We need a robot arm for laser cladding that runs on a floor track, delivered with its cladding head. The customer rents repair cells to shops that rebuild shafts, rollers and mould faces. The units move from site to site, get driven into things and work in metal powder and fume. A site fitter must be able to put crash damage right with hand tools, and change the head's cover glass within five minutes. Plan on 200 a year.

The arm carries 20 kg, head included, and reaches 2 m from its first axis to the tool flange. The three big joints should manage 150 degrees a second, and the arm should return to a point within 0.1 mm. Work stands 0.5 to 1.8 m above the floor. We want at least 1.8 m of travel at 0.8 m/s, on a floor strip no longer than 4.5 m, and under 1.3 t in total. The arm must be IP67. The tool flange is ISO 9409-1-50-4-M6. Supply is 400 V three-phase, from a controller in its own cabinet. The laser arrives through a 0.6 mm fibre with a QBH plug, which may never bend tighter than 200 mm radius. Each site hangs it from an overhead festoon that follows the carriage. The spot must adjust from 2 to 3.5 mm.

Aim for a build cost of 60,000 euros without laser source and controller. A general machine-building shop will make it. Its largest milling table takes 2.2 by 1.3 m, and there is at most 100,000 euros for tooling.

**Design reasoning**

**Holding 20 kg at full stretch**

1. **Links.** The shoulder stands 170 mm ahead of J1. The lower arm is 850 mm, the forearm 960 mm with a 160 mm offset, and the flange lies 125 mm beyond J5. Reach is 170 + 850 + √(1,085² + 160²) = 2,117 mm. Stretched level, the payload alone loads J2 with 196 N × 1.95 m = 382 N m. With the arm's own weight I estimate 1,170 N m.

2. **Shoulder height.** A 390 mm riser puts the shoulder 1,110 mm above the floor, near the middle of the work. The wrist centre then reaches 1.86 m out at a height of 1.8 m. Bolted straight to the carriage, the arm would reach only 1.64 m there.

3. **Motors at the joints.** A parallelogram with J3's motor and reducer at the shoulder would take about 15 kg off the elbow. But its pivots need sealing against powder, and its bars stop the forearm from folding back over the shoulder. I keep a plain series arm.

4. **Reducers.** An ordinary planetary gearbox with 3 arcminutes of play gives 1.85 mm at the flange. J1 to J3 therefore get cycloidal reducers and J4 to J6 strain-wave units. Their own bearings carry the links, helped at J5 by a ball bearing on the far side. Rated torque is motor × ratio × efficiency:
   - J1: 7.16 × 150.3 × 0.80 = 861 N m. The axis is vertical, so this only accelerates.
   - J2: 9.55 × 156 × 0.85 = 1,266 N m, against 1,170.
   - J3: 4.77 × 121 × 0.85 = 491 N m, against an estimated 430, with the head added to the full 20 kg to be safe.
   - J4: 1.27 × 70 × 0.73 = 65 N m, against 35 from the payload with the wrist bent square.
   - J5: 40 N m, set by the reducer. A 20 kg load centred 51 mm ahead of the flange asks 196 × 0.176 = 35 N m, plus the wrist's own weight.
   - J6: 0.64 × 50 × 0.73 = 23 N m, enough for a full load 117 mm off the axis.

5. **Iron below, aluminium above.** Each kilogram at the elbow costs J2 8.3 N m, and J2 has under 100 to spare. Base, turret and lower arm are iron. The castings of elbow, forearm and wrist are A356.

**A wrist that fits the price**

6. Concentric shafts through the forearm would need long tubes, more bearings and more bevel gears, and would fill the space the cables need. Instead, two identical 200 W motors lie in the wrist housing and drive J5 and J6 by bought belts of 5 mm pitch, J6 through one pair of mitre gears as well. Both axes use a size 20 reducer. The cost aim decides this.

**Lines that twist, and a fibre that must not**

7. J1's motor stands 112 mm off the axis and drives a centre gear, which leaves the axis free for the harness's tube, 45 mm clear in the bush at its foot. J1 turns 180° each way over 0.7 m of free cable: 180 / 0.7 = 257° a metre, against the cable's 360°.

8. The wrist harness passes through the hollow J4 unit and lies in slack turns in the forearm. It plugs in at both ends, so it is changed without touching the motors.

9. The energy chain bends at 160 mm, too tight for the fibre. The fibre comes from above instead, sliding through a spiral on a sprung whip on the elbow. Behind the spiral it is laid at 260 mm or more.

**Crashes on a rental site**

10. J2 and J3 stop on soft S355 pins with polyurethane sleeves. J2's 40 mm pin, with the head again added to the full 20 kg, sees (3,790 + 1,270) / 0.172 = 29.4 kN on a 45.5 mm lever, or 213 MPa. That is below yield. In a crash the pin should bend before the casting cracks; sockets and lugs have yet to be worked out at its bending load. A fitter is to draw it out by its M10 thread, but J2's 0.04 mm press fit holds about 40 kN and an M10 screw of class 8.8 bears 34: that fit must be eased or the thread enlarged.

**Keeping beam, powder and glass in line**

11. The cover glass sits in a drawer held by two M4 screws, so the optics stay put. The lens slides 16 mm in its barrel to set the spot. Four set screws shift the nozzle 0.75 mm each way onto the beam. Water cools the fibre socket and the copper nozzle.

**A bed longer than the milling table**

12. A 50 mm steel plate of 3.88 × 0.78 m would weigh 1,190 kg alone. I use 100 × 150 × 5 hollow beams, about 140 kg in all, with cross ties. The bed is welded as two halves of at most 1,960 × 1,163 mm, which fit the table. Rail seats and joint face are milled square to each other, then eight M16 screws and two dowels join the halves.

13. A 1 kW motor with a 25 to 1 gearbox drives a module 4 rack: 3.18 × 25 × 0.94 / 0.048 = 1,557 N. Stopping from 1 m/s in 100 mm takes 5 m/s², which the 4,100 N peak gives for up to 820 kg; I estimate that less than that moves. The overtravel switches trip at least 140 mm before the buffers. Two buffers take 600 J, and even 1,000 kg at 1 m/s has only 500 J.

**Making 200 a year**

- Large arm pieces: sand castings with cores, since dies for these sizes would break the tooling budget. They get 1.5° draft and 3 mm of machining stock.
- Bed, riser, deck: S235, sawn or laser-cut, welded, then milled where they mate.
- Enclosures: 1.5 mm sheet with a 2 mm door and hatch, laser-cut and bent at an inside radius equal to the thickness.
- J1's two gears and the track pinion: 16MnCr5, hobbed, carburised and ground.
- Head: blocks milled from aluminium bar; nozzle, cap and jacket turned from copper.
- Bought: motors with brakes and absolute encoders, reducers, rails, rack, chain, belts, mitre gears, bearings, seals, collimator, feeder, pendant.

**Assembly**

1. Join and level the bed on ten feet; fit rails, rack and buffers.
2. Fit deck, track drive, riser and chain.
3. Build turret, J1 reducer and base on the bench, and lift them onto the riser.
4. Add J1's motor, J2's drive and the lower arm, then the elbow with J3 and the J4 unit.
5. Build the wrist with its forearm tube, clamp its harness in the wrist's rear gland, and bolt the tube to J4's hub.
6. Thread the main harness, grease the gear rooms, close the covers.
7. Set the encoder zeros with a gauge at the seats of each joint, before the head covers J6's. Fit head, enclosures, mast and hoses, and anchor the pendant's post outside the fence.

**Service**

- Glass: two screws and the drawer.
- Stop pins: drawn from outside, J2's only once its fit or thread is changed.
- Wrist harness: it unplugs under the elbow's rear cover and the left wrist cover, but the forearm must come off J4's hub to reach the gland inside it.

**Check against the brief**

- 20 kg including the head: not shown. On estimated weights J2 keeps about 7% with the load's centre 51 mm ahead of the flange, and J5 about 5 N m for the wrist itself. The parts must be weighed; if either axis runs short, the arm must be lightened or that drive enlarged. The load's centre must stay within 204 mm of J5's axis, which is 79 mm ahead of the flange for a load on J6's axis, less what the wrist's own weight and the drag of the seals still to be added at J5 take.
- Reach 2 m: met, 2,117 mm.
- 150°/s: met, 175°/s on J1 to J3. At full stretch the controller must ramp J2 over about 0.95 s to spare J1's bearings.
- 0.1 mm: to be tested.
- Work 0.5 to 1.8 m high: met. With the nozzle down the wrist centre stands 154 mm above the work, and at the top it still reaches 1.79 m from J1.
- Travel and speed: met, 2,100 mm and 1 m/s.
- Floor strip: met, 3,920 mm.
- Under 1.3 t: met on an estimate of 1.0 to 1.1 t.
- Moving from site to site: open. Bed and arm have no lifting points in the model yet; these must be added.
- IP67 arm: not met yet, and to be tested once the wrist is sealed. J1 to J3 have lip seals, and covers have gaskets or sealant. The outputs of J4 to J6 rely on what their bought reducers and bearings keep out, which is the weak spot: J5's support bearing slides in its housing, and water can pass round it. Before release each of these outputs needs a lip seal of its own, at J5 on both sides; their room, and their drag on J5's 40 N m, have to be worked out. The track drive's box is only a guard.
- Flange and 400 V: met, with four M6 on a 50 mm circle round a 31.5 mm recess, and three-phase 400 V drives.
- Fibre radius: met behind the spiral as parked; to be tested between spiral and head, and in other poses.
- Spot 2 to 3.5 mm: to be tested; I expect 1.8 to 4.
- Glass in five minutes: to be tested.
- Crash repair by a fitter: not met until J2's stop pin can be drawn, as above; then to be tested.
- Milling table: met, 1,960 × 1,163 mm on 2,200 × 1,300 mm.
- Cost and tooling: not costed; parts and patterns must be priced before release. Wrist belts, bought drives, the hollow-section bed and sand casting serve them.

Still open: J1 has no fixed stop unless a pin is set in the base, and J4 to J6 have software limits only, so the controller's limits must be safety-rated. The controller's zones must keep the arm off its own carriage. The wrist harness works near its twist limit at J4's ±400°, about 360° a metre over 1.1 m; if it fails a life test, it needs more length or J4 less range.

The pendant stays off the carriage, where a stop at 5 m/s² could throw it off and nobody could reach its stop button. It stands outside the cell's fence, 1 m above the floor, in a lipped tray of 3 mm sheet on a tube post. The post is anchored 2.8 m behind the middle of the track; arm and head reach about 2.3 m.

The model still lacks the lip seals at the outputs of J4 to J6, the lifting points on bed and arm, and the change to J2's stop pin.

design.py (build123d, millimetres) builds the pieces and their assembly, and ends with product, the parts list, where each made piece names the folder of its shop programs. Its other words: bodies: what moves as one, the first standing still; joins: how the copies of a body hold; joints: a tree, each at 0 in the pose drawn; loops: pins that close a linkage; couples: gears, screws, belts and cables; cables: drawn only; order: each copy with the way it comes from, and how far; show: about six seconds of the product at work; stands: false if it is held, hung or bolted down; mounted: what a wall, door or bench holds; yearly: how many are made in a year; spec: the ratings, loads, sizes and flows of such a product; drives: what moves each axis; tools: tool points with their payload; tolerances: datums, sizes and fits that matter, by piece. Part 1 of 7:

FILE: design.py
"""Six-axis process robot, 20 kg and 2 m, with a cladding head, on a floor track."""

import math
from bisect import bisect
from cmath import phase
from collections import namedtuple
from functools import cache
from itertools import accumulate

from build123d import *


def circle(pcd, count, start=0.0):
    return [(pcd / 2 * math.cos(a), pcd / 2 * math.sin(a)) for a in (math.radians(start + 360 * k / count) for k in range(count))]


def grid(xs, ys):
    return [(x, y) for x in xs for y in ys]


def corners(x, y):
    return grid((-x, x), (-y, y))


def row(pitch, count):
    return [pitch * (k - (count - 1) / 2) for k in range(count)]


# Faces of a link, named for the way they look. In each link x points forward, y to its left and z up.
def up(z=0, x=0, y=0):
    return Pos(x, y, z)


def down(z=0, x=0, y=0):
    return Plane((x, y, z), (1, 0, 0), (0, 0, -1)).location


def left(y=0, x=0, z=0):
    return Plane((x, y, z), (1, 0, 0), (0, 1, 0)).location


def right(y=0, x=0, z=0):
    return Plane((x, y, z), (1, 0, 0), (0, -1, 0)).location


def fore(x=0, y=0, z=0):
    return Plane((x, y, z), (0, 1, 0), (1, 0, 0)).location


def aft(x=0, y=0, z=0):
    return Plane((x, y, z), (0, -1, 0), (-1, 0, 0)).location


# ---- Axes
DECK_TOP, MOUNT = 270, 660  # carriage and riser above the floor
SHOULDER_X, SHOULDER_Z, LOWER_ARM, ELBOW_OFFSET, FOREARM, FLANGE_X = 170, 450, 850, 160, 960, 125
POSE = {"J1": -15, "J2": -31, "J3": 56, "J4": 7, "J5": -28, "J6": 0}  # from lower arm upright and forearm level
RANGE = {"J1": (-180, 180), "J2": (-90, 170), "J3": (-180, 90), "J4": (-400, 400), "J5": (-135, 135), "J6": (-400, 400)}
TRAVEL = (-800, 1300)
# Within these ranges the controller's safe zones keep the arm off carriage, mast and floor.

# ---- Fasteners and fits
Metric = namedtuple("Metric", "pitch clear head key")  # ISO 4762 class 12.9, set with a threadlocker that also seals; clearance holes ISO 273
METRIC = {3: Metric(0.5, 3.4, 5.5, 2.5), 4: Metric(0.7, 4.5, 7, 3), 5: Metric(0.8, 5.5, 8.5, 4), 6: Metric(1, 6.6, 10, 5),
          8: Metric(1.25, 9, 13, 6), 10: Metric(1.5, 11, 16, 8), 12: Metric(1.75, 13.5, 18, 10), 16: Metric(2, 18, 24, 14)}
Screws = namedtuple("Screws", "points m length grip")  # grip: from the head to the tapped face
Ring = namedtuple("Ring", "bore od width")
CENTRE = [(0, 0)]
PLAY, LEAD, DRAFT = 0.04, 0.5, 1.5  # off a spigot's diameter; lead-in chamfer; degrees on castings
MILLED_PLAY = 0.15  # off a milled spigot
STOCK, PRINT = 3, 25  # machining stock and length of core prints
GASKET, GASKET_GAP = 1, 0.85  # free and squeezed; the arm's machined flanges and hub caps are bedded on flange sealant
CORD, CORD_GROOVE = 2, (1.6, 2.7)  # O-rings; depth and width of their grooves
PLUG_M, PLUG_PITCH, PLUG_LENGTH = 8, 1, 8  # grease plugs DIN 906
Stop = namedtuple("Stop", "d sleeve boss_r")
STOP, J2_STOP = Stop(30, Ring(29, 36, 36), 26), Stop(40, Ring(39, 48, 40), 33)
STOP_H, STOP_DEPTH, STOP_PRESS, STOP_PULLER = 66, 55, 0.04, Screws(CENTRE, 10, 12, 0)
LUG_T, EARTH_WASHER = 1, Ring(6.4, 11, 0.7)  # lugs and toothed washers of the earth leads, on unpainted spots
EARTH_SCREW, LUG_REACH, LUG_BARREL = Screws(CENTRE, 6, 10, LUG_T + EARTH_WASHER.width), 26.5, 5.6
DOWEL_D, DOWEL_L, DOWEL_SLOT = 8, 16, (8.04, 1, 9)  # clocks each cycloidal reducer in a radial slot: width, travel, depth
PIN_D, PIN_L = 4, 10  # dowels that clock the flanges from the elbow to the head
DOWEL_SLIP, PAIR_SLIP = 0.1, 0.03  # a hole that slips onto a dowel is reamed this much over: beside a pilot, and in a pair
ZERO_D, ZERO_DEPTH = 4, 6  # seats of the mastering gauge: one on each side of a joint, in line at its zero
KEYS = {3: (1.2, 1.4), 5: (2, 2.3), 6: (2.5, 2.8), 10: (3, 3.3)}  # DIN 6885: how far key and hub keyway stand over the shaft

# ---- Bought drives
Servo = namedtuple("Servo", "square pilot pilot_h flange shaft shaft_l key length socket screws barrel", defaults=[0])  # barrel: the diameter of a round frame
SERVO_J1 = Servo(130, 110, 6, 12, 22, 55, 6, 180, 24, Screws(circle(145, 4, 45), 8, 25, 12))
SERVO_J2 = SERVO_J1._replace(barrel=126)
SERVO_TRACK = Servo(100, 95, 6, 10, 19, 45, 6, 170, 24, Screws(circle(115, 4, 45), 6, 20, 10))
SERVO_J3 = SERVO_TRACK._replace(length=195)
SERVO_WRIST = Servo(60, 50, 3, 6, 14, 30, 5, 100, 10, Screws(circle(70, 4, 45), 4, 10, 6))
SERVO_J4 = SERVO_WRIST._replace(length=120)
BRAKE_AT, ENCODER_AT = 0.6, 0.8  # where brake and encoder begin, as shares of a motor's length
LEAD_OUTLETS = (-30, -82)  # the wrist motors have moulded-on leads, which leave along the motor
SHAFT_END_M, SHAFT_END_DEPTH = 6, 16
Cyclo = namedtuple("Cyclo", "od pilot output length seat case_screws output_screws dowel face_rings")  # face_rings: bores of the O-rings in the output face
CYCLO_1 = Cyclo(250, 210, 176, 72, 44, Screws(circle(233, 10, 18), 10, 35, 20), Screws(circle(142, 9), 12, 35, 20), [(-71, 0)], (78, 164))
CYCLO_2 = Cyclo(238, 192, 170, 104, 52, Screws(circle(218, 12, 15), 12, 45, 24), Screws(circle(140, 10, 18), 12, 35, 20), [(-70, 0)], (108,))
CYCLO_3 = Cyclo(183, 150, 125, 70, 40, Screws(circle(167, 12, 15), 8, 35, 18), Screws(circle(98, 8, 22.5), 10, 35, 20), [(-49, 0)], (76,))
CYCLO_PILOT, CYCLO_RECESS = 12, 5  # how deep case and carrier are centred
INPUT_HUB, INPUT_STEM, OUTPUT_SEAL_Z = 35, 24, -10
J2_GEAR_SCREW, J3_GEAR_SCREW = Screws(CENTRE, SHAFT_END_M, 70, 58), Screws(CENTRE, SHAFT_END_M, 50, 38)
Wave = namedtuple("Wave", "od body depth face output bore shaft end end_z case_screws output_screws input_screws dowel")
WAVE_32 = Wave(147, 115, 32.5, 25, 97, 36, 44, 54, -39.5, Screws(circle(132, 12, 15), 5, 20, 11), Screws(circle(72, 12), 5, 25, 18), Screws(circle(45, 6), 4, 30, 25), circle(82, 1, 15))
WAVE_20 = Wave(95, 74, 25.5, 19, 62, 21, 26, 34, -31.5, Screws(circle(84, 12, 15), 3, 14, 8), Screws(circle(46, 8, 22.5), 4, 12, 4.5), Screws(circle(27.5, 6), 3, 8, 4), circle(46, 1))
WAVE_RECESS = 2
BEARING_6813, BEARING_6010, BEARING_6902 = Ring(65, 85, 10), Ring(50, 80, 16), Ring(15, 28, 7)
# Ball bearings are pressed on their shafts and slide in their housings, where wave washers load them. The washers' width is the fitted one.
SLEEVE_WASHER, SHAFT_WASHER, SUPPORT_WASHER, WAVE_T, WAVE_SQUEEZE = Ring(76, 84, 2), Ring(22.5, 27.5, 1), Ring(73, 79, 2), 0.3, 0.3
INPUT_SEAL, TUBE_SEAL = Ring(INPUT_HUB, 52, 7), Ring(55, 72, 8)  # DIN 3760
Gear = namedtuple("Gear", "module teeth width")
J1_PINION, J1_WHEEL, TRACK_PINION, MITRE = Gear(2, 22, 24), Gear(2, 90, 20), Gear(4, 24, 38), Gear(1.5, 20, 7)
BACKLASH = 0.06  # per module
BELT_PITCH, BELT_WIDTH, BELT_BACK, BELT_CORD = 5, 9, 1.7, 0.57  # HTD 5M
GROOVE_D, GROOVE_DEPTH, PULLEY_WIDTH = 3.3, 2.2, 11
PULLEY_TEETH, J4_TEETH = 30, 42
PULLEY_Z, BELT_Z, PULLEY_SCREW_Z, PULLEY_HUB = 4, 21, 9.5, 30  # from a motor's flange

# ---- Base
BASE_H, BASE_DECK = 178, 150
BASE_SKIRT = [(0, 0), (186, 0), (184, 68, 14), (166, 80, 10), (137, BASE_H), (0, BASE_H)]
BASE_ROOM = [(0, -PRINT), (158, -PRINT), (160, 0), (160, 14), (174, 20, 4), (173, 61, 8), (157, 72, 10), (133, BASE_DECK, 10), (28, BASE_DECK), (28, BASE_H), (26, BASE_H + PRINT), (0, BASE_H + PRINT)]
FOOT_R, FOOT_W, FOOT_H, FOOT_SEAT, FOOT_SPOT = 268, 104, 24, 22, 32
FOOT_RIB = [(120, 0), (262, 0), (258, 40, 20), (186, 168, 20), (120, 168)]
FOOT_ANGLES, FOOT_RIB_Y, FOOT_RIB_T = (-90, 0, 90), 42, (17, 9)
BASE_SCREWS = Screws(circle(340 * math.sqrt(2), 4), 16, 40, FOOT_SEAT)  # on a square of 340
BASE_DOWELS, BASE_DOWEL_D, BASE_DOWEL_L, BASE_DOWEL_DEPTH = [(0, 206), (0, -206)], 12, 30, 12
BOX_BACK, BOX_W, BOX_WALL = -354, 220, 12
BOX_WINDOW, BOX_WINDOW_Z = (150, 110), 90
LID_X, LID_SIZE, LID_WINDOW, LID_T = -255, (170, 196), (124, 150), 8
COUPLING_AT, COUPLING_D, COUPLING_H, COUPLING_SIDE_Z = (-46, -56), 60, 66, 37
LID_SCREWS = Screws(corners(74, 87), 5, 16, LID_T + GASKET_GAP)
PLATE_SIZE, PLATE_T = (186, 146), 8
PLATE_SCREWS = Screws(grid((-84, 0, 84), (-64, 64)), 5, 16, PLATE_T + GASKET_GAP)
SIGNAL_AT, SOCKET_M, SOCKET_PITCH, SOCKET_OUT, SOCKET_IN = (60, -25), 25, 1.5, 62, 16
# Motor power comes through a rectangular connector of size 16 B (EN 175301-801).
POWER_AT, POWER_FLANGE, POWER_HOOD, POWER_CUTOUT, POWER_SCREWS = (-25, -25), (117, 45), (93, 43, 100), (86, 35), Screws(corners(51.5, 16), 4, 12, 5 + GASKET_GAP)
BOARD_SIZE, BOARD_T, BOARD_Y, STANDOFF_H, STANDOFF_STUD = (96, 44), 1.6, 28, 10, 4
BOARD_SCREWS, BOARD_PLUGS = Screws(corners(43, 17), 3, 6, BOARD_T), grid((24, 0, -24), [13])
HOLDER_HOLES, HOLDER_HOLE_D = [(-23.2, -5), (23.2, -17)], 2.6  # for the cell holder
# J1 turns a full circle between the safety controller's limits. A cell that needs less sets a stop pin in this boss, which meets the turret's lug at 170 degrees
J1_BUFFER_R, J1_STOP_BOSS = 174, (115, 206, 92)  # the boss: from, to, width
J1_DRAIN, DRAIN_D, DRAIN_Y, DRAIN_Z = (-12, 70), 6, 144, 161  # from the reducer's lowest face out through the skirt
J1_OUTPUT = BASE_H - CYCLO_RECESS
TUBE_FLANGE, CABLE_SEAL = (90, 5), (58.6, 13)
J1_WAYS = [(-6, 12, 9), (-15, 4, 6), (6, 12, 10), (16, 4, 6), (0, -9, 22)]  # each cable through J1: x, y, diameter
CABLE_TUBE = ([(44.9, 0), (44.9, 5), (27.48, 5), (27.48, 140), (26.6, 143)], [(27, 0), (25, 2), (25, 142.5), (25.5, 143)])
# The harness is gripped by a clamp in the base's box and by the seal in the turret's collar, which closes the tube's mouth.
# Between them it lies in a loop and slides in the bush at the tube's foot: 0.7 m, twisted by 260 degrees a metre
J1_LOOP = [(35, 75, 35), (-55, 75, 70), (-105, 75, 60), (-105, 75, 60), (-120, 80, 75)]  # from the bush: each bend's bearing, radius and angle
JAW_AT, JAW_SIZE, JAW_PLATE_T, JAW_PINCH = (-208, 0), (106, 28, 20), 5, 0.5  # a steel plate spreads the screws' load; the grooves are so much smaller than the cables
JAW_WAYS, JAW_SCREWS = (-31, -20, -8, 5, 25), Screws(grid([0], (-46, 46)), 6, 70, 2 * JAW_SIZE[1] + JAW_PLATE_T)
CABLE_BUSH = ([(27, -20), (27, 0), (25.04, 0), (25.04, 15), (24.5, 16)], [(26, -20), (23.5, -17), (22.5, -12), (22.5, 15), (23.2, 16)])
CABLE_COLLAR = ([(35.9, 0), (35.9, 2), (33.025, 2), (33.025, 7), (32.5, 9), (32.5, 26.5), (32, 27)], [(28.5, 0), (28.5, 12), (25, 12), (25, 14), (28, 14), (28, 26), (28.6, 27)])
COLLAR_D, COLLAR_FLANGE, COLLAR_LEDGE = 66, CABLE_COLLAR[0][1][1], CABLE_COLLAR[1][3][1]
SEAL_NOSE, NOSE_D = fore(CABLE_SEAL[0] / 2, z=6), 6  # keys the seal in the collar

# ---- Turret
TURRET_FOOT, TURRET_TOP, CHAMBER_TOP = J1_OUTPUT + CYCLO_1.seat, 307, 281
J1_MOTOR_X = -J1_WHEEL.module * (J1_WHEEL.teeth + J1_PINION.teeth) / 2
TURRET_DRUM = [(0, TURRET_FOOT), (134, TURRET_FOOT), (134, 286, 22), (0, 304)]
TURRET_BOSS = [(0, 222), (34, 232, 8), (42, 246, 8), (86, 262, 14), (86, TURRET_TOP), (0, TURRET_TOP)]
TURRET_NECK = [(252, 30, 126, -48, 52, 2.5, 0), (285, 38, 150, -52, 72, 3, 0), (320, 42, 176, -26, 64, 3.5, 0), (370, 44, 200, -22, 54, 3.5, 0), (420, 48, 210, -20, 44, 3.5, 0)]
TURRET_WALL, TUBE_BOSS_D, TUBE_HOLE, TUBE_SEAL_Z, PINION_ROOM = 13, 104, 60, 293, (54, 66)
ARM_FACE = -75  # the lower arm's inner face
JOINT_OUTPUT = ARM_FACE - CYCLO_RECESS
J2_SEAT, J2_MOTOR_Y = JOINT_OUTPUT + CYCLO_2.seat, 48
SHOULDER_BARREL = [(0, J2_SEAT), (137, J2_SEAT), (138, 0), (135, 52, 25), (112, 78, 6), (0, 78)]
MOTOR_WALL, MOTOR_PAD, INPUT_HOLE = 20, 6, 42
J2_POCKET_R, J2_PORTS = 98, circle(160, 4)
J1_PORTS = [(5, 88), (5, -88)]
J2_BUFFER_R, J2_LUG_ANGLES, LUG_R, LUG_H = 172, (-104.5, 184.5), 14, 26
J2_LUG_H, J2_LUG_SLOPE = 48, 0.5  # J2's lugs reach out toward the pin's root, and are buttressed behind
J1_LUG = (-158, 54, 11)  # middle, length and half width
WHEEL_Z, WHEEL_BORE = 254, 70
WHEEL_SCREWS = Screws(circle(90, 6), 5, 16, 10)
WHEEL_BLANK = ([(91.5, 0), (92, 0.5), (92, 19.5), (91.5, 20)], [(35.5, 0), (35, 0.5), (35, 10), (74, 10), (76, 20)])
PINION_BLANK = ([(23.5, 0), (24, 0.5), (24, 23.5), (23.5, 24), (18, 24), (18, 47.5), (17.5, 48)], [(11.5, 0), (11, 0.5), (11, 47.5), (11.5, 48)])
PINION_WASHER = Ring(6.6, 28, 2)

# ---- Lower arm
ARM_PARTING, ARM_OUTSIDE, ARM_WALL, HUB_FLOOR = -120, -190, 7, -103
ARM_BEAM = [(z, -x, x, y0, y1, 3.5, ARM_PARTING) for z, x, y0, y1 in
            [(30, 98, -176, -85), (160, 84, -184, -82), (300, 71, -190, -82), (450, 65, -193, -84), (600, 64, -191, -83), (730, 68, -184, -82), (830, 70, -174, -85)]]
Hub = namedtuple("Hub", "z r flat mouth unit cap_screws ports")
CAP_T, RELIEF_DEPTH = 3, 6
SHOULDER_HUB = Hub(0, 132, 102, 83, CYCLO_2, Screws(circle(184, 6), 5, 10, CAP_T), circle(76, 2))
ELBOW_HUB = Hub(LOWER_ARM, 102, 81, 62, CYCLO_3, Screws(circle(142, 6), 5, 10, CAP_T), circle(48, 2))
HOLDER_STUD = Screws(CENTRE, 8, 10, 0)
ARM_HOLDERS, HOSE_POST, ARM_HOLDER_Y = grid([34], (250, 440, 590, 700)), (-25, 560), -198
STOP_RIB, STOP_WEB, ARM_CLIP = 14, 16, fore(71, ARM_PARTING, 300)
TRUNK_D, TRUNK_HOLDER_H, HOSE_D, HOSE_HOLDER_H = 22, 22, 50, 85
SLEEVE_D, SLEEVE_HOLDER_H = 22, 55
HOSE_SPIGOT, CUFF, HOSE_CLIP = (45, 2, 30), Ring(44.6, 54, 42), Ring(53.6, 55.2, 9)  # the extraction hose has a bore of 45, and a cuff and clip at each end
ARM_STUDS = HOLDER_STUD._replace(points=[*ARM_HOLDERS, HOSE_POST])

# ---- Elbow
ELBOW_BACK, ELBOW_FRONT, ELBOW_WALL, ELBOW_RIM = -185, 180, 8, 17
# A box with a flat back that turns round at the front. Its right side is set in, so that it passes the lower arm as the robot bends over backwards.
ELBOW_SHELL = [(x, ELBOW_OFFSET - h, ELBOW_OFFSET + h, -to_left, to_right, n, 0) for x, h, to_left, to_right, n in
               [(ELBOW_BACK, 103, 100, 76, 7), (-60, 105, 105, 76, 7), (55, 107, 109, 76, 6), (125, 112, 113, 102, 3.2), (ELBOW_FRONT, 115, 115, 115, 2)]]
ELBOW_NECK = [(10, -92, 92, -34, 70, 3.5, 0), (50, -104, 108, -36, 78, 3.5, 0), (90, -122, 135, -38, 80, 3.5, 0), (135, -130, 150, -38, 80, 3.5, 0)]
J3_SEAT, J3_MOTOR_Y = JOINT_OUTPUT + CYCLO_3.seat, 14
ELBOW_BARREL = [(0, J3_SEAT), (103, J3_SEAT), (104, 0), (101, 62, 30), (92, 84, 5), (0, 84)]
ELBOW_SCALLOP = [(0, J3_SEAT + 4), (106, J3_SEAT + 4), (110, -130), (0, -130)]  # room for the lower arm's hub
J3_POCKET_R, J3_PORTS = 79, circle(122, 4)
J3_STOP_FACE, J3_SLEEVE_Z = right(-90, *circle(270, 1, 45)[0]), 12  # the pin meets the lower arm's front or back 5 degrees past each end of the range
Boss = namedtuple("Boss", "x top half screws")  # equipment pads
ELBOW_PADS = [Boss(x, ELBOW_OFFSET + z, y + 12, Screws(corners(10, y), 8, 10, 0)) for x, z, y in ((-155, 108, 22), (120, 118, 50))]
BOSS_LENGTH = 44
GLANDS_AT, GLAND_Y, GLAND_BOSS, GLAND_M, GLAND_PITCH, GLAND_H = ((135, 165), (20, 155)), 119, 32, 32, 1.5, 30  # right and left
GLAND_WAYS = [(-5, 9), (6, 6)]  # x and diameter of the power and the encoder cable, of J3 and of the wrist
TIE_LUGS, TIE_LUG_X, TIE_LUG_T, TIE_HOLE = [(55, 55), (-52, 58), (-50, -36)], 132, 8, 6.8  # cable ties
COVER_T = 5
COVER_SCREWS = Screws([*grid((67.5, -91.5), [0]), *grid([-12], (-94, 94)), *grid((60, -82), (-83, 83))], 5, 14, COVER_T + GASKET_GAP)
TERMINAL_SIZE, TERMINAL_SCREWS = (88, 44, 30), Screws([(-36, 0), (36, 0)], 4, 10, 6)
# The connector block stands on a plate inside the rear cover, above the gland that grips the wrist's harness on the axis of J4
SOCKET_PLATE_X, SOCKET_LUG_T, TERMINAL_Z = -95, 10, 46
SOCKET_PLATE = [(-25, 14, 8), (-4, 53, 8), (22, 53, 8), (68, 45, 4)]  # one half
SOCKET_PLATE_SCREWS = Screws(grid([9], (-44, 44)), 5, 14, 5)

# ---- J4 and forearm
CASE_BACK, J4_SEAT, CASE_SPIGOT, CASE_BORE_DEPTH = 174, 250, 194, 23
GEAR_CASE = ([(96.2, 0), (96.92, 0.8), (96.92, 6), (115, 6), (115, 16), (113, 18), (99, 18), (98, 42), (86, 74), (84, 76)], [(58, 0), (57.5, 0.5), (57.5, 75.5), (58, 76)])
CASE_SCREWS = Screws(circle(212, 8, 22.5), 6, 25, 12)
CASE_DOWEL, HUB_DOWEL, WRIST_DOWEL = [(106, 0)], [(73, 0)], [(0, 40)]
J4_MOTOR_Y, BELT_ROOM, BELT_ROOM_DEPTH = 61.8, (48, 32), 32  # for a belt of 305; the room's radii round both pulleys
MOTOR_PLATE_T, SLOT = 5, 3  # slots tension the belts
J4_PLATE = [(-84, -34, 8), (-30, -80, 8), (42, -80, 8), (92, -30, 6), (92, 30, 6), (42, 80, 8), (-30, 80, 8), (-84, 34, 8)]
J4_PLATE_SCREWS = Screws(grid((-24, 34), (-68, 68)), 5, 16, MOTOR_PLATE_T)
J4_WINDOW = [(-35, 55, 12), (42, 55, 6), (42, 36, 6), (28, 36, 4)]  # one half; the belt is guided on and its tension felt through it
J4_PULLEY_L = 31
HUB_BACK, HUB_FACE = J4_SEAT + 2, J4_SEAT + WAVE_32.face + WAVE_32.output_screws.grip
FOREARM_HUB = ([(83, 0), (84, 1), (84, 41), (54.92, 41), (54.92, 44.5), (54.4, 45)], [(76.5, 0), (76, 0.5), (76, 21), (49, 21), (48.5, 21.5), (48.5, 23), (17, 23), (17, 41), (46, 41), (46, 45)])
LINER = ([(16.3, 0), (16.8, 0.5), (16.8, 96), (16.95, 97), (16.95, 115), (29, 115), (29, 119)], [(15, 0), (14, 1), (14, 117), (16, 119)])
LINER_SCREWS = Screws(circle(48, 3), 4, 10, 4)
WRIST_BACK, NECK_R, WRIST_FLANGE_T = -330, 48, 13
TUBE_L = FOREARM + WRIST_BACK - HUB_FACE
FOREARM_TUBE = [(0, 0), (84, 0), (84, 13, 3), (64, 18, 5), (53, 170, 600), (NECK_R, TUBE_L), (0, TUBE_L)]
FOREARM_ROOM = [(0, -PRINT), (52, -PRINT), (52, 14), (55, 30), (46, 170), (42, TUBE_L - WRIST_FLANGE_T, 3), (21, TUBE_L - WRIST_FLANGE_T), (21, TUBE_L + PRINT), (0, TUBE_L + PRINT)]
TUBE_SEATS, SPIGOT_H, HEAD_SEAT_H = (110, 48), 4, 8
# Between its two glands the wrist's harness lies in slack turns in the forearm: over 1.1 m, twisted by 360 degrees a metre at most
SLACK_X, SLACK_R, SLACK_TURNS = (290, 585), 32, 4.5
SLACK_EASE = 22  # the end turns are drawn out by so much
TUBE_SCREWS, WRIST_SCREWS = Screws(circle(146, 8, 22.5), 6, 20, 11), Screws(circle(60, 8, 22.5), 6, 25, 10)  # a straight driver passes beside the tube to the first, and through it to the second

# ---- Wrist
WRIST_SIDE, WRIST_FLOOR, FORK_GAP, FORK_BOSS_Y, FORK_BOSS_R, FORK_ROOT = 70, 56, 49, 28, 55, -106
# The wrist swells from its round neck to the covers, and closes round J5.
WRIST_SHELL = [(x, -h, h, -w, w, n, 0) for x, h, w, n in
               [(WRIST_BACK, NECK_R, NECK_R, 2), (-308, 51, 56, 2.1), (-275, 58, 78, 2.5), (-240, 66, 93, 3), (-195, 71, 98, 2.9), (-105, 74, 99, 2.7), (0, 71, 98, 2.8)]]
WRIST_NOSE = 63
SIDE_ROOM = (-249, 48, 20)  # the belts' rooms: rear end, half height, corner
WRIST_STUD = left(66, -308)
J5_MOTOR_X, J6_MOTOR_X = -145, -212.5  # for belts of 440 and 575
MOTOR_ROOM, MOTOR_ROOM_R, MOTOR_WINDOWS, SOCKET_NOTCH = (WRIST_BACK + 24, -112), 16, ((-179, -112, 32), (-246, -112, 32)), (26, 44)
# The harness enters by a gland in the rear wall. It and the motors' leads rise through two slots and plug into a block under the left cover
WRIST_CABLE_HOLE, GLAND_WALL, WRIST_WALL = 24, MOTOR_ROOM[0] - WRIST_BACK + SPIGOT_H, 7
WRIST_BLOCK_X, WRIST_BLOCK_SIZE, WRIST_BLOCK_SCREWS = -213, (66, 28, 22), Screws([(-27, 0), (27, 0)], 4, 12, 6)
LEAD_SLOT, LEAD_SLOT_Z = (52, 22), 35
WRIST_PLATE, WRIST_PLATE_SCREWS = (64, 92), Screws(corners(19, 39), 4, 12, MOTOR_PLATE_T)
SIDE_COVER_FLANGE, SIDE_COVER_X = 4, -112
# The covers' dome and its room: each level's height, and its length and width as shares of the rim's.
SIDE_DOME = [(0, 1, 1), (5, 0.99, 0.97), (11, 0.96, 0.89), (17, 0.91, 0.75), (22, 0.84, 0.56), (25, 0.77, 0.37), (26, 0.72, 0.24)]
SIDE_DOME_ROOM = [(-STOCK, 0.89, 0.78), (6, 0.88, 0.75), (14, 0.85, 0.63), (19, 0.8, 0.48), (21.5, 0.74, 0.3)]
SIDE_SCREWS = Screws([*grid((-200, -105, -10), (-53, 53)), (55, 0), (-275, 0)], 4, 12, SIDE_COVER_FLANGE + GASKET_GAP)
BODY_HALF, BODY_R, BODY_ROOM, BODY_NECK_HOLE = 26, 40, 56, 38
J5_SEAT = BODY_HALF - WAVE_RECESS + WAVE_20.face
J5_PULLEY_L = 13
FLANGE_T = 17.5
J6_SEAT = FLANGE_X - FLANGE_T - WAVE_20.face
BODY_BARREL = [(0, 55), (43, 59, 5), (44, 72, 4), (48, 76, 3), (48, J6_SEAT), (0, J6_SEAT)]
TRUNNION_SPIGOT, TRUNNION_HOLE = 6, 75.5
TRUNNION = ([(27.5, 0), (27.98, 1), (27.98, 6), (37, 6), (37, 12), (28, 12), (28, 18), (25.005, 18), (25.005, 39), (24.3, 40)],
            [(14.5, 0), (14, 0.5), (14, 16.5), (12.3, 16.5), (12, 17), (12, 22), (10.5, 22), (10.5, 32), (14, 32), (14, 39.5), (14.5, 40)])
TRUNNION_SCREWS, CROSS_BEARINGS = Screws(circle(66, 6, 30), 3, 12, 6), (29.5, 53)
# The mitre gears' room is filled with grease through two plugs, and closed by a lip seal and an O-ring each at trunnion and J6 reducer
CROSS_SEAL, CROSS_SEAL_Z, SEAL_SLEEVE = Ring(18, 24, 4), 38, Ring(15.02, 18, 16.5)
BODY_PORTS = [Rot(0, angle, 0) * aft(-BODY_R) for angle in (-45, 45)]
RETAINER, RETAINER_SCREWS = Ring(72, 95, 2), Screws(circle(88, 4, 45), 3, 8, 2)
SUPPORT_FLOAT = 1  # J5's reducer alone locates the wrist body; the support bearing's outer ring is free by so much each way
SUPPORT_SEAT = SUPPORT_WASHER.width + BEARING_6010.width + SUPPORT_FLOAT
MITRE_BLANK = [(5, 11), (9.1, 11), (10.8, 9.3), (16.1, 13.9), (12.5, 17.5), (10, 17.5), (10, 28), (5, 28)]  # from the cones' apex
Key = namedtuple("Key", "shaft width length z")
MITRE_SCREW_Z, MITRE_KEY, PULLEY_KEY = 23, Key(10, 3, 12, 20.5), Key(14, 5, 16, 70)
CROSS_WASHER = Ring(4.3, 20, 1.5)
CROSS_END, CROSS_SCREW = 83, Screws(CENTRE, 4, 10, CROSS_WASHER.width + 0.5)  # clamps pulley, inner rings and sleeve against the shoulder
CROSS_SHAFT = ([(4.5, 12), (4.99, 12.5), (4.99, 28), (9, 28), (9, 29.5), (7.503, 29.5), (7.503, 59.3), (6.99, 59.8), (6.99, CROSS_END - LEAD), (6.5, CROSS_END)], [])
J6_STUB = ([(4.5, 12), (4.99, 12.5), (4.99, 28), (8, 28), (8, 53), (17, 53), (17, 57), (10.48, 57), (10.48, 60.5), (10, 61)], [])
# Tool flange ISO 9409-1-50-4-M6, from the reducer's output face.
TOOL_FLANGE = ([(34.5, -2), (35, -1.5), (35, 2.5), (31.49, 4), (31.49, 16.5), (30.5, FLANGE_T)], [(31.4, -2), (31, -1.6), (31, 0), (0, 0), (0, 11.5), (15.75, 11.5), (15.75, 16.5), (16.75, FLANGE_T)])
TOOL_SCREWS, TOOL_DOWEL, TOOL_DOWEL_D, TOOL_DOWEL_L, TOOL_RECESS = Screws(circle(50, 4, 45), 6, 16, 7), [(0, -25)], 6, 24, 31.5

# Seats of the mastering gauge in each piece. The tool flange's dowel hole is J6's second seat
ZERO_SEATS = {"Base": [fore(202.5, 26, 140)], "Turret": [fore(132, 26, 236), fore(SHOULDER_X + 138, -14, SHOULDER_Z)],
              "Lower arm": [fore(131.5, -89), aft(-101.5, -89, LOWER_ARM)], "Elbow housing": [aft(-104, -26)], "Gear case": [left(99, z=30)], "Forearm hub": [left(84, z=32)],
              "Wrist housing": [up(FORK_BOSS_R, 0, -38)], "Wrist body": [up(BODY_R), up(48, 82)]}

# ---- Cladding head
BRACKET_T, BRACKET_Z, BLOCK, BLOCK_H = 16, (-85, 85), 70, 40
HEAD_X = BRACKET_T + BLOCK / 2
BLOCK_Z = (BRACKET_Z[0] + BLOCK_H / 2, BRACKET_Z[1] - BLOCK_H / 2)
BLOCK_SCREWS, BLOCK_DOWELS = Screws([(-26, 0), (26, 0)], 6, 25, BRACKET_T), [(-14, 0), (14, 0)]
BRACKET_STUD, BLOCK_STUD = fore(BLOCK / 2, 15, BRACKET_T / 2), left(BLOCK / 2, -10)
# Collimator and barrel are centred by pilots, and the barrel bears on its ends alone. Four set screws shift the nozzle with its cap onto the beam, and the cap's screws then clamp both
BEAM_HOLE, BARREL_SEAT, COLLIMATOR_SEAT, SEAT_DEPTH = 24, 60, 36, 4
NOZZLE_SEAT, NOZZLE_SEAT_DEPTH, CENTRING, CENTRING_SCREW = 54, 8, 0.75, Screws(CENTRE, 4, 8, 0)
BARREL_SCREWS, BARREL_TURN = Screws([(0, -26), (0, 26)], 4, 30, 22), 18  # the lower pair is turned clear of the set screws
LENS_D, LENS_T, GLASS_T, OPTIC_BORE, CELL_D = 37, 6, 3, 37.1, 44
LENS_BARREL = ([(29, 0), (29.98, 0.6), (29.98, 4.4), (32, 4.4), (33, 5.4), (33, 92.6), (32, 93.6), (29.98, 93.6), (29.98, 97.5), (29.5, 98)],
               [(14.5, 0), (14, 0.5), (14, 14), (CELL_D / 2, 14), (CELL_D / 2, 97), (CELL_D / 2 + 0.6, 98)])
# The lens's cell slides in the barrel and is clamped through a slot. That sets the focus 7 to 23 over the powder's apex, for a spot of 1.8 to 4 from a fibre of 0.6
FOCAL_LENGTH, FOCUS_TRAVEL, FOCUS_Z, FOCUS_FLAT = 150, 16, 44, (30, 36)  # the flat's height over the axis, and its length
FOCUS_TICKS, TICK_SIZE = grid([8], row(FOCUS_TRAVEL / 4, 5)), (1, 4, 0.3)
HEAD_WASHER = Ring(4.3, 9, 0.8)  # ISO 7089
FOCUS_SCREW = Screws(CENTRE, 4, 16, FOCUS_FLAT[0] - CELL_D / 2 + HEAD_WASHER.width)
LENS_Z, CELL_SCREW_Z, CIRCLIP, CIRCLIP_GROOVE = 33, 20, Ring(31.8, 39, 1.5), 1.6  # DIN 472 for a bore of 37
LENS_CELL = ([(21.4, 0), (21.97, 0.6), (21.97, 45.4), (21.4, 46)], [(14.5, 0), (14, 0.5), (14, LENS_Z), (OPTIC_BORE / 2, LENS_Z), (OPTIC_BORE / 2, 45.5), (19, 46)])
OPTIC_RING, CIRCLIP_TOP = LENS_D - 2 * CORD, LENS_Z + LENS_T + CORD_GROOVE[0] + CIRCLIP.width  # an O-ring under the circlip presses the lens on its seat
DRAWER_W, DRAWER_H, DRAWER_PLAY, DRAWER_FRONT = 42, 10, 0.2, (8, 66)  # the cover glass is drawn out to the front
DRAWER_Z, DRAWER_T = BLOCK_H / 2 - SEAT_DEPTH - DRAWER_H, DRAWER_H - DRAWER_PLAY
# An O-ring in a groove under the glass presses a chamfered PTFE ring over it against the barrel's end; only that ring slides
GLASS_RING, GLASS_SEAL, GLASS_SEAL_LEAD = 30, Ring(28, LENS_D, 3), 0.8
GLASS_Z, DRAWER_SCREWS = DRAWER_H - GLASS_SEAL.width - GLASS_T, Screws(grid((-28, 28), [DRAWER_T / 2]), 4, 16, DRAWER_FRONT[0])
PORT, FITTING_H = Screws(CENTRE, 6, 5, 0), 19
GAS_Z = 5  # passages in the blocks
QBH_JACKET, QBH_JACKET_Z = (32, 16), 42  # the water cools the fibre's socket, and wets only stainless steel, brass and copper
HOOD_T, HOOD_HOLE, KEY_HOLE = 4, 56, 5  # a key reaches the nozzle's screws through hood plate and bracket
HOSE_AT, HOOD_BELL, BELL_T = circle(200, 1, -58)[0], [(20.5, 0), (28, 0, 4), (38, 26)], 1.5  # the bell's inside, from its throat
# The side arm swivels under the post that guides the pyrometer's cable. The pyrometer slides in its slot until it sees the melt pool.
SIDE_ARM_TURN, SIDE_ARM_PIVOT, SIDE_ARM, SIDE_ARM_SLOT = 45, 62, (80, 18, 10), 16
POST_RING, POST_STUD, THUMB_SCREW = (6, 84), Screws(CENTRE, 6, 22, SIDE_ARM[2] + HOOD_T), Screws(CENTRE, 6, 16, SIDE_ARM[2])
# Beam and shielding gas pass through the nozzle. The powder enters the ring between nozzle and cap from four sides and meets them at its apex, 16 below the tip.
# Water runs round the cap inside its jacket, and the cap clamps the nozzle copper on copper
NOZZLE_FLANGE, CAP_FLANGE, CAP_PORT_Z, JACKET_ROOF, CAP_WATER, WATER_D, POWDER_D = 9, 18, 8, 21, 15, 4, 3
NOZZLE_R = NOZZLE_SEAT / 2 - CENTRING
NOZZLE = ([(NOZZLE_R - LEAD, 0), (NOZZLE_R, LEAD), (NOZZLE_R, NOZZLE_FLANGE), (14.98, NOZZLE_FLANGE), (14.98, 13), (12, 13), (12, 55.5), (8.8, 61)], [(8, 0), (8, 34), (4, 34), (4, 61)])
NOZZLE_CAP = ([(43.5, 0), (44, 0.5), (44, CAP_FLANGE), (25, CAP_FLANGE), (25, JACKET_ROOF), (18, JACKET_ROOF), (18, 42), (12, 52)], [(15.5, 0), (15, 0.5), (15, 42.5), (9.5, 52)])
JACKET = ([(27.5, CAP_FLANGE), (27.5, 34), (20.5, 40)], [(25.05, CAP_FLANGE), (25.05, 32), (18.05, 36), (18.05, 40)])
NOZZLE_SCREWS, CAP_GAP = Screws(circle(74, 4, 45), 4, 20, 12), NOZZLE_FLANGE - NOZZLE_SEAT_DEPTH
CAP_HOLE, CAP_SPOT = NOZZLE_SCREWS.m + 2 * CENTRING, HEAD_WASHER.od + 2 * CENTRING
HOOD_SCREWS, COLLIMATOR_SCREWS = Screws(corners(30, 15), 4, 10, HOOD_T), Screws(circle(56, 4, 45), 4, 14, 6)
COLLIMATOR = [(0, -3.5), (17.5, -3.5), (17.98, -3), (17.98, 0), (33, 0), (33, 6), (17, 6), (17, 30), (11, 34), (11, 70), (8, 72), (8, 125), (10, 127), (10, 150), (4, 170), (0, 170)]
SENSOR_X, SENSOR, SENSOR_L = 66, up(-18) * Rot(0, -18, 0) * aft(), 48  # looks at the melt pool
SPLITTER_AXIS, SPLITTER_L, SPLITTER_WAYS = right(z=18), 44, circle(14, 4, 45)
# The whip stands on a coil, which gives when the fibre pulls. The fibre's least radius is 200, so it stays out of the energy chain and comes from above through the spiral.
WHIP_D, WHIP_FOOT, WHIP_LEAN, WHIP_BEND, WHIP_PLATE_T, WHIP_HOLE = 12, 24, 21, 24, 10, 12.1
WHIP_TURN = 37  # it leans to the left, away from the lower arm
WHIP_STUB, WHIP_L, WHIP_SOCKET, WHIP_SET_SCREW = 26, 220, 18, Screws(CENTRE, 6, 12, 2)
WHIP_COIL, WHIP_CAP = (38, 7, 14, 6), (32, 23)  # outside, wire, pitch, turns; each end cap's diameter and height
SPIRAL, SPIRAL_BEND, SPIRAL_BACK, GUIDE_CLAMP = (44, 4, 20, 28), 820, 23, Ring(32, 50, 36)  # its radius as it lies; turns behind the clamp
WHIP_SCREWS = ELBOW_PADS[0].screws._replace(length=20, grip=WHIP_PLATE_T)
WHIP_MOUNT_L, GUIDE_H, GUIDE_TURN, GUIDE_TILT = WHIP_COIL[2] * WHIP_COIL[3] + 2 * WHIP_CAP[1], 45, -35, 25
GUIDE_EYE = up(GUIDE_H) * Rot(0, -GUIDE_TILT, 0) * up(GUIDE_CLAMP.bore / 2)
FIBRE_BIGHT = [(97, 760, 65), (246, 260, 93), (212, 260, 99), (341, 1000, 38)]  # behind the spiral: each bend's bearing, radius and angle

# ---- Track
BED_X, BED_L, BEAM_Y, BEAM_Z, BEAM = 210, 3880, 330, 40, (100, 150, 5)
# The bed is two welded halves. Each joint plate is faced square to its half's rail seats after welding; then they are bolted and dowelled together
JOINT_SIZE, JOINT_T, JOINT_STOCK = (780, 156), 20, 5
JOINT_SCREWS, JOINT_DOWELS = Screws(grid((90, 240), (-52, 4)), 16, 40, JOINT_T), grid((-165, 165), [-24])
BEAM_L = BED_L / 2 - JOINT_T
TIE, TIES = (100, 100, 4), (-1740, -940, 940, 1740)
TIE_TOP = BEAM_Z + TIE[1]  # the carriage's strikers pass over ties and joint plates
PAD_L, PAD_GAP, PAD_W, PAD_BAR, PAD_T, PAD_SEAT = 1916, 4, 90, 25, 23, 18
RAIL_Z = BEAM_Z + BEAM[1] + PAD_SEAT
RAIL_Y, RAIL_L, RAIL_W, RAIL_H, RAIL_PITCH = 350, 3760, 28, 26, 160  # profile rail 30; a screw in every second hole
RAIL_SCREWS = Screws(grid(row(RAIL_PITCH, 24), [0]), 8, 25, 14)
RUNNER, RUNNER_H, RUNNERS = (120, 60), 45, grid((-440, 360), (-RAIL_Y, RAIL_Y))
RUNNER_SCREWS, RUNNER_SEAT, RUNNER_OILER = Screws(corners(30, 20), 8, 16, 8), 3, 18  # the seats are milled into the deck
RUNNER_THREAD = 10  # depth of the blocks' blind threads, as sold
RACK_Y, RACK_X, RACK_TEETH, RACK_H, RACK_BACK, RACK_LINE = -299, -150, 238, 39, 13, 22  # from its screws
RACK_PITCH = 240
RACK_SCREWS = Screws(grid(row(RACK_PITCH, 13), [0]), 8, 40, 29)
CAM_SIZE, CAM_X = (280, 20, 25), (-1470, 1890)
CAM_SCREWS = Screws(grid(row(RACK_PITCH, 2), [0]), 8, 25, 15)
# The overtravel switches trip 10 past the travel and 140 or more before the buffers; from 1 m/s the carriage stops in 100.
SWITCHES, SWITCH_M, SWITCH_L = grid((-600, -520, 440), [-RACK_Y]), 12, 60  # home and two overtravel switches
END_T, END_BUFFER, END_BUFFER_Y, END_BUFFER_Z, STRIKER = 20, (80, 80), 232, 188, (70, 120, 20)
END_PLATE = [(395, 30), (395, 230, 15), (185, 230, 15), (150, TIE_TOP, 15)]  # one half
END_STUD = Screws(grid((-END_BUFFER_Y, END_BUFFER_Y), [END_BUFFER_Z]), 12, 16, 0)
VENTS, VENT_D = grid((-BEAM_Y, BEAM_Y), [BEAM_Z + 20]), 12  # vent the beams
# A smooth ledge along the front beam keeps the powder off its rail; the deck's edge runs under it.
LEDGE_T, LEDGE_L, LEDGE_PATH = 2, 1938, [(-329, 286), (-425, 286), (-425, 150)]
LEDGE_BOSS, LEDGE_BOSS_Z = (20, -LEDGE_PATH[-1][0] - LEDGE_T - BEAM_Y - BEAM[0] / 2), 166
LEDGE_SCREWS = Screws(grid(row(580, 4), [LEDGE_BOSS_Z]), 6, 12, LEDGE_T)
FEET, NEAR_FEET, FOOT_Y = range(-1480, 1721, 800), 4, 445  # so many feet stand under the near half
LUG_SIZE, LUG_SHIFT, ANCHOR_SIZE = (100, 200, 15), -72, (130, 120, 20)
HOLD_SCREWS, ANCHOR_HOLES = Screws([(-30, 0), (30, 0)], 12, 35, BEAM_Z - ANCHOR_SIZE[2]), [(-36, 46), (36, 46)]
ANCHOR_SHIFT = 15
LEVEL_SCREW = Screws(CENTRE, 12, 30, 10)  # only jacks the bed level: the shim is then slid in, and the hold-down screws clamp on it
SHIM_SIZE = (100, 56, BEAM_Z - LUG_SIZE[2] - ANCHOR_SIZE[2])  # packed with foils to suit the floor
CHAIN_Y, CHAIN_Z, CHAIN_X, LINK_PITCH, LINK_H, LINK_W = 570, 175, -200, 100, 70, 200
LINK_COUNT, LINKS_DOWN, LINKS_BENT, LINK_SWING = 19, 8, 5, (-2, 38)  # between the end links; in the trough; in the bend; degrees at a pin
CHAIN_SCREWS = Screws([(LINK_PITCH / 2, -45), (LINK_PITCH / 2, 45)], 6, 12, 6)
# Each line in the chain: y and diameter
CHAIN_WAYS = {"extraction": (-58, HOSE_D), "power": (-17, 25), "signals": (6, 14), "hoses": (25, 18), "control": (43, 12), "earth": (54, 4), "track encoder": (63, 7), "track power": (76, 11)}
CLAMP_X, PIN_HEAD = 20, (28, 2)
TROUGH_T, TROUGH_X, TROUGH_PATH = 2, (-1450, 0), [(-110, 45), (-110, 0), (110, 0), (110, 45)]
OUTRIGGER, OUTRIGGER_L, OUTRIGGERS = (40, 20), 310, (-1400, -775, CHAIN_X + LINK_PITCH / 2, 150)
# The bulkhead on the rear beam has a connector of its own for each cable: power on top, signals below, and water and gas in the lowest row
BULKHEAD_X, BULKHEAD_T, BULKHEAD_ROOT = 520, 8, CHAIN_Y - BEAM_Y - BEAM[0] / 2
BULKHEAD_PLATE = [(-70, 50, 10), (BULKHEAD_ROOT, 50), (BULKHEAD_ROOT, 180), (150, 230, 10), (150, 305, 10), (-70, 305, 10)]
SUPPLY_AT, SUPPLY_SHELL, TRACK_POWER_AT = (-5, 270), 50, (110, 270)
SUPPLY_SOCKETS = {"signals": (0, 200), "control": (54, 200), "track encoder": (108, 200), "pendant": (145, 145)}
UNIONS, UNION_THREAD, UNION_PITCH, UNION_H = grid((-39, -7, 25, 57, 89), [85]), (14, 20), 1, 12
BED_EARTHS = [up(BULKHEAD_T, -52, 170) * Rot(0, 0, 90), up(BULKHEAD_T, 105, 135) * Rot(0, 0, 180)]

# ---- Carriage
DECK_X, DECK_W, DECK_T = (-660, 600), 800, 20
DRIVE_X, DRIVE_Y = RACK_X - 22 * math.pi * TRACK_PINION.module, RACK_Y + RACK_LINE + TRACK_PINION.module * TRACK_PINION.teeth / 2
GEARBOX_H, GEARBOX_PILOT, GEARBOX_SHAFT, GEARBOX_KEY = 110, 110, 32, 10
GEARBOX_SCREWS = Screws(circle(150, 4, 45), 8, 25, 10)
# The gearbox slides toward the rack in its slotted flange and the deck's oblong seat; the jack screw sets the backlash
JACK_SIZE, JACK_Y, JACK_Z = (70, 20, 20), 80, 6
JACK_SCREW, JACK_BLOCK_SCREWS = Screws(CENTRE, 6, 30, 5), Screws(grid((-22, 22), [0]), 8, 35, JACK_SIZE[2])
FELT_PINION, FELT_AXLE_D, FELT_STUD = Gear(4, 20, 38), 12, Screws(CENTRE, 10, DECK_T, 0)  # wipes grease on the rack's flanks
TRACK_PINION_Z, TRACK_WASHER = RAIL_Z + 1, Ring(11, 44, 4)
TRACK_PINION_BLANK = ([(51, 0), (52, 1), (52, 37), (51, 38)], [(16.5, 0), (16, 0.5), (16, 37.5), (16.5, 38)])
RISER_T, RISER_WALL, RISER_BODY, RISER_FOOT, RISER_HOLE = 20, 10, (440, 440), (520, 640), 300  # walls and welds stand clear of the base's screws
RISER_TOP = [(-270, -270, 10), (270, -270, 10), (270, 355, 10), (-270, 355, 10)]
RISER_TOP_T, RISER_SEAT = RISER_T - 2, 1  # top and foot are faced after welding, and the deck under them
RISER_H = MOUNT - DECK_TOP + RISER_SEAT - 2 * RISER_TOP_T
RISER_Z = MOUNT - RISER_TOP_T - RISER_H / 2
RISER_SCREWS, ACCESS_D = Screws(grid((-200, -70, 70, 200), (-285, 285)), 12, 35, RISER_TOP_T), 24
RISER_STUD = up(RISER_WALL, -190, 120)  # holds the process sleeve
GUSSET = [(0, 0), (85, 0), (85, 15), (15, 230), (0, 230)]
TOW_T, TOW_X = 6, (CHAIN_X + 5, CHAIN_X + LINK_PITCH - 5)
SHEET_T = 1.5
Enclosure = namedtuple("Enclosure", "x y width depth height")  # middle of its front edge
DRIVE_BOX, JUNCTION_BOX = Enclosure(-435, -322, 320, 270, 300), Enclosure(450, -110, 290, 240, 440)
BOX_FOOT, BOX_SCREWS = 26, Screws(grid((-110, 110), [15]), 6, 12, SHEET_T)
ANGLE_T, ANGLE_W, ANGLE_PATH = 3, 30, [(-30, 0), (0, 0), (0, 30)]  # hold each front down
ANGLE_SCREW = Screws([(0, -19)], 6, 12, ANGLE_T)
BOX_EARTH, DECK_EARTH = (70, 90), (70, 90)  # on each back wall, and on the deck behind it
CHAIN_EARTH = up(0, -70, 385)  # where the earth lead from the chain ends on the deck
PANEL_HOLES, PANEL_HOLE_D = [(20, 300), (90, 190)], 22.5  # IEC 60947-5-1
MAIN_SWITCH, PILOT_LAMP = [(24, 0), (24, 8), (0, 8)], [(14, 0), (14, 10, 3), (0, 10)]
# The pump gives 70 bar; NLGI 2 grease needs about 10 to start through the 2 m of line to the felt pinion.
OILER, OILER_Y = [(42, 0), (42, 20), (50, 26), (50, 34), (0, 34)], 90
OILER_CUP, OILER_LID = (100, 3, 64), [(54, 0), (54, 10, 5), (24, 11), (24, 22), (0, 22)]
OILER_THREAD = (OILER_CUP[0] - 2 * OILER_CUP[1], 2, 6)  # pump and lid screw into the cup: diameter, pitch, length
STRIP_SIZE, STRIP_Z, STRIP_SCREWS = (200, 44, 45), 240, Screws([(-92, 0), (92, 0)], 5, 16, 6)  # on the back wall
Door = namedtuple("Door", "z size window screws")

DOOR_T, WELD_NUT = 2, (10, 4)
JUNCTION_DOOR = Door(234, (276, 396), (228, 348), Screws(grid((-126, 126), row(124, 4)) + grid([0], (-186, 186)), 5, 10, DOOR_T + GASKET_GAP + SHEET_T))
DRIVE_HATCH = Door(200, (260, 160), (212, 130), Screws(corners(118, 60), 5, 10, DOOR_T + SHEET_T))  # in the back wall
CABLE_NOTCH = (70, 60)  # cable hole in each back wall: diameter and height
# Each line through the enclosures' grommets: x, z, diameter
DRIVE_WAYS = {"track power": (-8, 2, 11), "track encoder": (7, 2, 7), "grease": (18, -12, 6)}
BOX_WAYS = {"grease": (18, -12, 6), "control": (0, 18, 12), "feeder": (20, 2, 7), "earth": (-21, 2, 4),
            "pyrometer": (0, -22, 4), "switch 0": (6, -12, 4), "switch 1": (-6, -12, 4), "switch 2": (-18, -12, 4)}
GREASE_PLACE = up(0, DRIVE_X + 8 * math.pi * FELT_PINION.module, RACK_Y + RACK_LINE + FELT_PINION.module * FELT_PINION.teeth / 2)
MAST_X, MAST_Y, MAST_TURN = -500, 70, 135
MAST_FOOT, MAST_SCREWS = Ring(48.4, 130, 15), Screws(circle(100, 4), 8, 30, 15)  # the tube stands in the foot, welded from both sides
MAST_TUBE, MAST_SLIDER = (48.3, 3.6, 960), (40, 2, 700)  # diameter, wall, length
SLIDER_SHIFT = (MAST_TUBE[0] - MAST_SLIDER[0]) / 2 - MAST_TUBE[1]  # the knobs press it against the far wall
KNOB_Z, KNOB_M, KNOB_BOSS = (810, 910), 8, (16, 12)
TIE_Z, TIE_BAND, TIE_ANGLE = (210, 700), Ring(57, 60.2, 7.6), 208  # cable ties round the mast
SHELF_Z, SHELF_SIZE = 1665, (180, 140, 8)
FEEDER_SCREWS = Screws(corners(68, 40), 6, 14, 7)
FEEDER_H, HOPPER = 160, (76, 4, 175)
PENDANT_CASE, PENDANT_WING, PENDANT_WING_X, PENDANT_GRIP, PENDANT_NECK = (220, 176, 40), 150, 88, 84, 30
PENDANT_FACE, PENDANT_BACK = up(80, -20) * Rot(38, 0, 0), right(58, -10, PENDANT_GRIP - 2)
PENDANT_OUTLET = PENDANT_FACE * left(PENDANT_CASE[1] / 2, -70, -PENDANT_CASE[2] / 2)
# The pendant's stand is anchored outside the fence, where the arm can't reach. Its foot is the mast's.
STAND_AT, PENDANT_POST = (-280, 2800), (*MAST_TUBE[:2], 997)
TRAY_T, TRAY_W, TRAY_PATH = 3, 260, [(-80, 25), (-80, 0), (87, 0), (87, 25)]


# ---- Features that many pieces share
LOW = (Align.CENTER, Align.CENTER, Align.MIN)
HIGH = (Align.CENTER, Align.CENTER, Align.MAX)
CUT = Mode.SUBTRACT
ALONG_Z = Plane((0, 0, 0), (0, 0, 1), (0, 1, 0))  # lofts whose rows are z, x, x, y, y
ALONG_X = Plane((0, 0, 0), (1, 0, 0), (0, -1, 0))  # lofts whose rows are x, z, z, -y, -y


def outline(points):
    """A polygon; a corner's third number is its radius."""
    if sum(a[0] * b[1] - a[1] * b[0] for a, b in zip(points, points[1:] + points[:1])) < 0:
        points = points[::-1]
    with BuildSketch() as sketch:
        Polygon(*[p[:2] for p in points], align=None)
        for p in points:
            if len(p) > 2:
                fillet(sketch.vertices().sort_by_distance((p[0], p[1], 0))[0], p[2])
    return sketch.sketch


def panel(width, height, radius=0, x=0, y=0):
    return outline([(x + i * width / 2, y + j * height / 2, *([radius] if radius else [])) for i, j in ((-1, -1), (1, -1), (1, 1), (-1, 1))])


def discs(d, points=CENTRE):
    with BuildSketch() as sketch:
        with Locations(*points):
            Circle(d / 2)
    return sketch.sketch


def hexagon(across):
    with BuildSketch() as sketch:
        RegularPolygon(across / 2, 6, major_radius=False)
    return sketch.sketch


def oblong(d, length, points=CENTRE, turn=0):
    """Slots whose centres are length apart."""
    with BuildSketch() as sketch:
        with Locations(*points):
            SlotCenterToCenter(length, d, turn)
    return sketch.sketch


def slots(screws, turn=0):
    return oblong(METRIC[screws.m].clear, SLOT, screws.points, turn)


def band(a, b, span):
    """The outline round a circle of radius a at the origin and one of radius b at span."""
    c = (a - b) / span
    s = math.sqrt(1 - c * c)
    with BuildSketch() as sketch:
        with BuildLine():
            ThreePointArc((a * c, a * s), (-a, 0), (a * c, -a * s))
            Line((a * c, -a * s), (span + b * c, -b * s))
            ThreePointArc((span + b * c, -b * s), (span + b, 0), (span + b * c, b * s))
            Line((span + b * c, b * s), (a * c, a * s))
        make_face()
    return sketch.sketch


def pad(sketch, z0, z1, at=Pos(), mode=Mode.ADD):
    extrude(at * Pos(0, 0, min(z0, z1)) * sketch, abs(z1 - z0), dir=Plane(at).z_dir, mode=mode)


def drafted(shape, height, at=Pos(), mode=Mode.ADD):
    """A cast boss; shape(inset) is its outline."""
    loft([at * shape(0), at * Pos(0, 0, height) * shape(abs(height) * math.tan(math.radians(DRAFT)))], ruled=True, mode=mode)


def turned(points, at=Pos(), mode=Mode.ADD):
    """Revolves (radius, height) points about the face's normal."""
    revolve(at * Rot(90, 0, 0) * outline(points), Axis(at.position, Plane(at).z_dir), mode=mode)


def lathed(profile, at=Pos()):
    """A turned piece from its outer and inner contour."""
    outer, inner = profile
    turned(outer + (inner or [(0, outer[0][1]), (0, outer[-1][1])])[::-1], at)


def bore(at, d, depth, lead=LEAD):
    turned([(0, 0), (d / 2 + lead, 0), (d / 2, -lead), (d / 2, -depth), (0, -depth)], at, CUT)


def drilled(at, points, d, depth):
    pad(discs(d, points), -depth, 0, at, CUT)
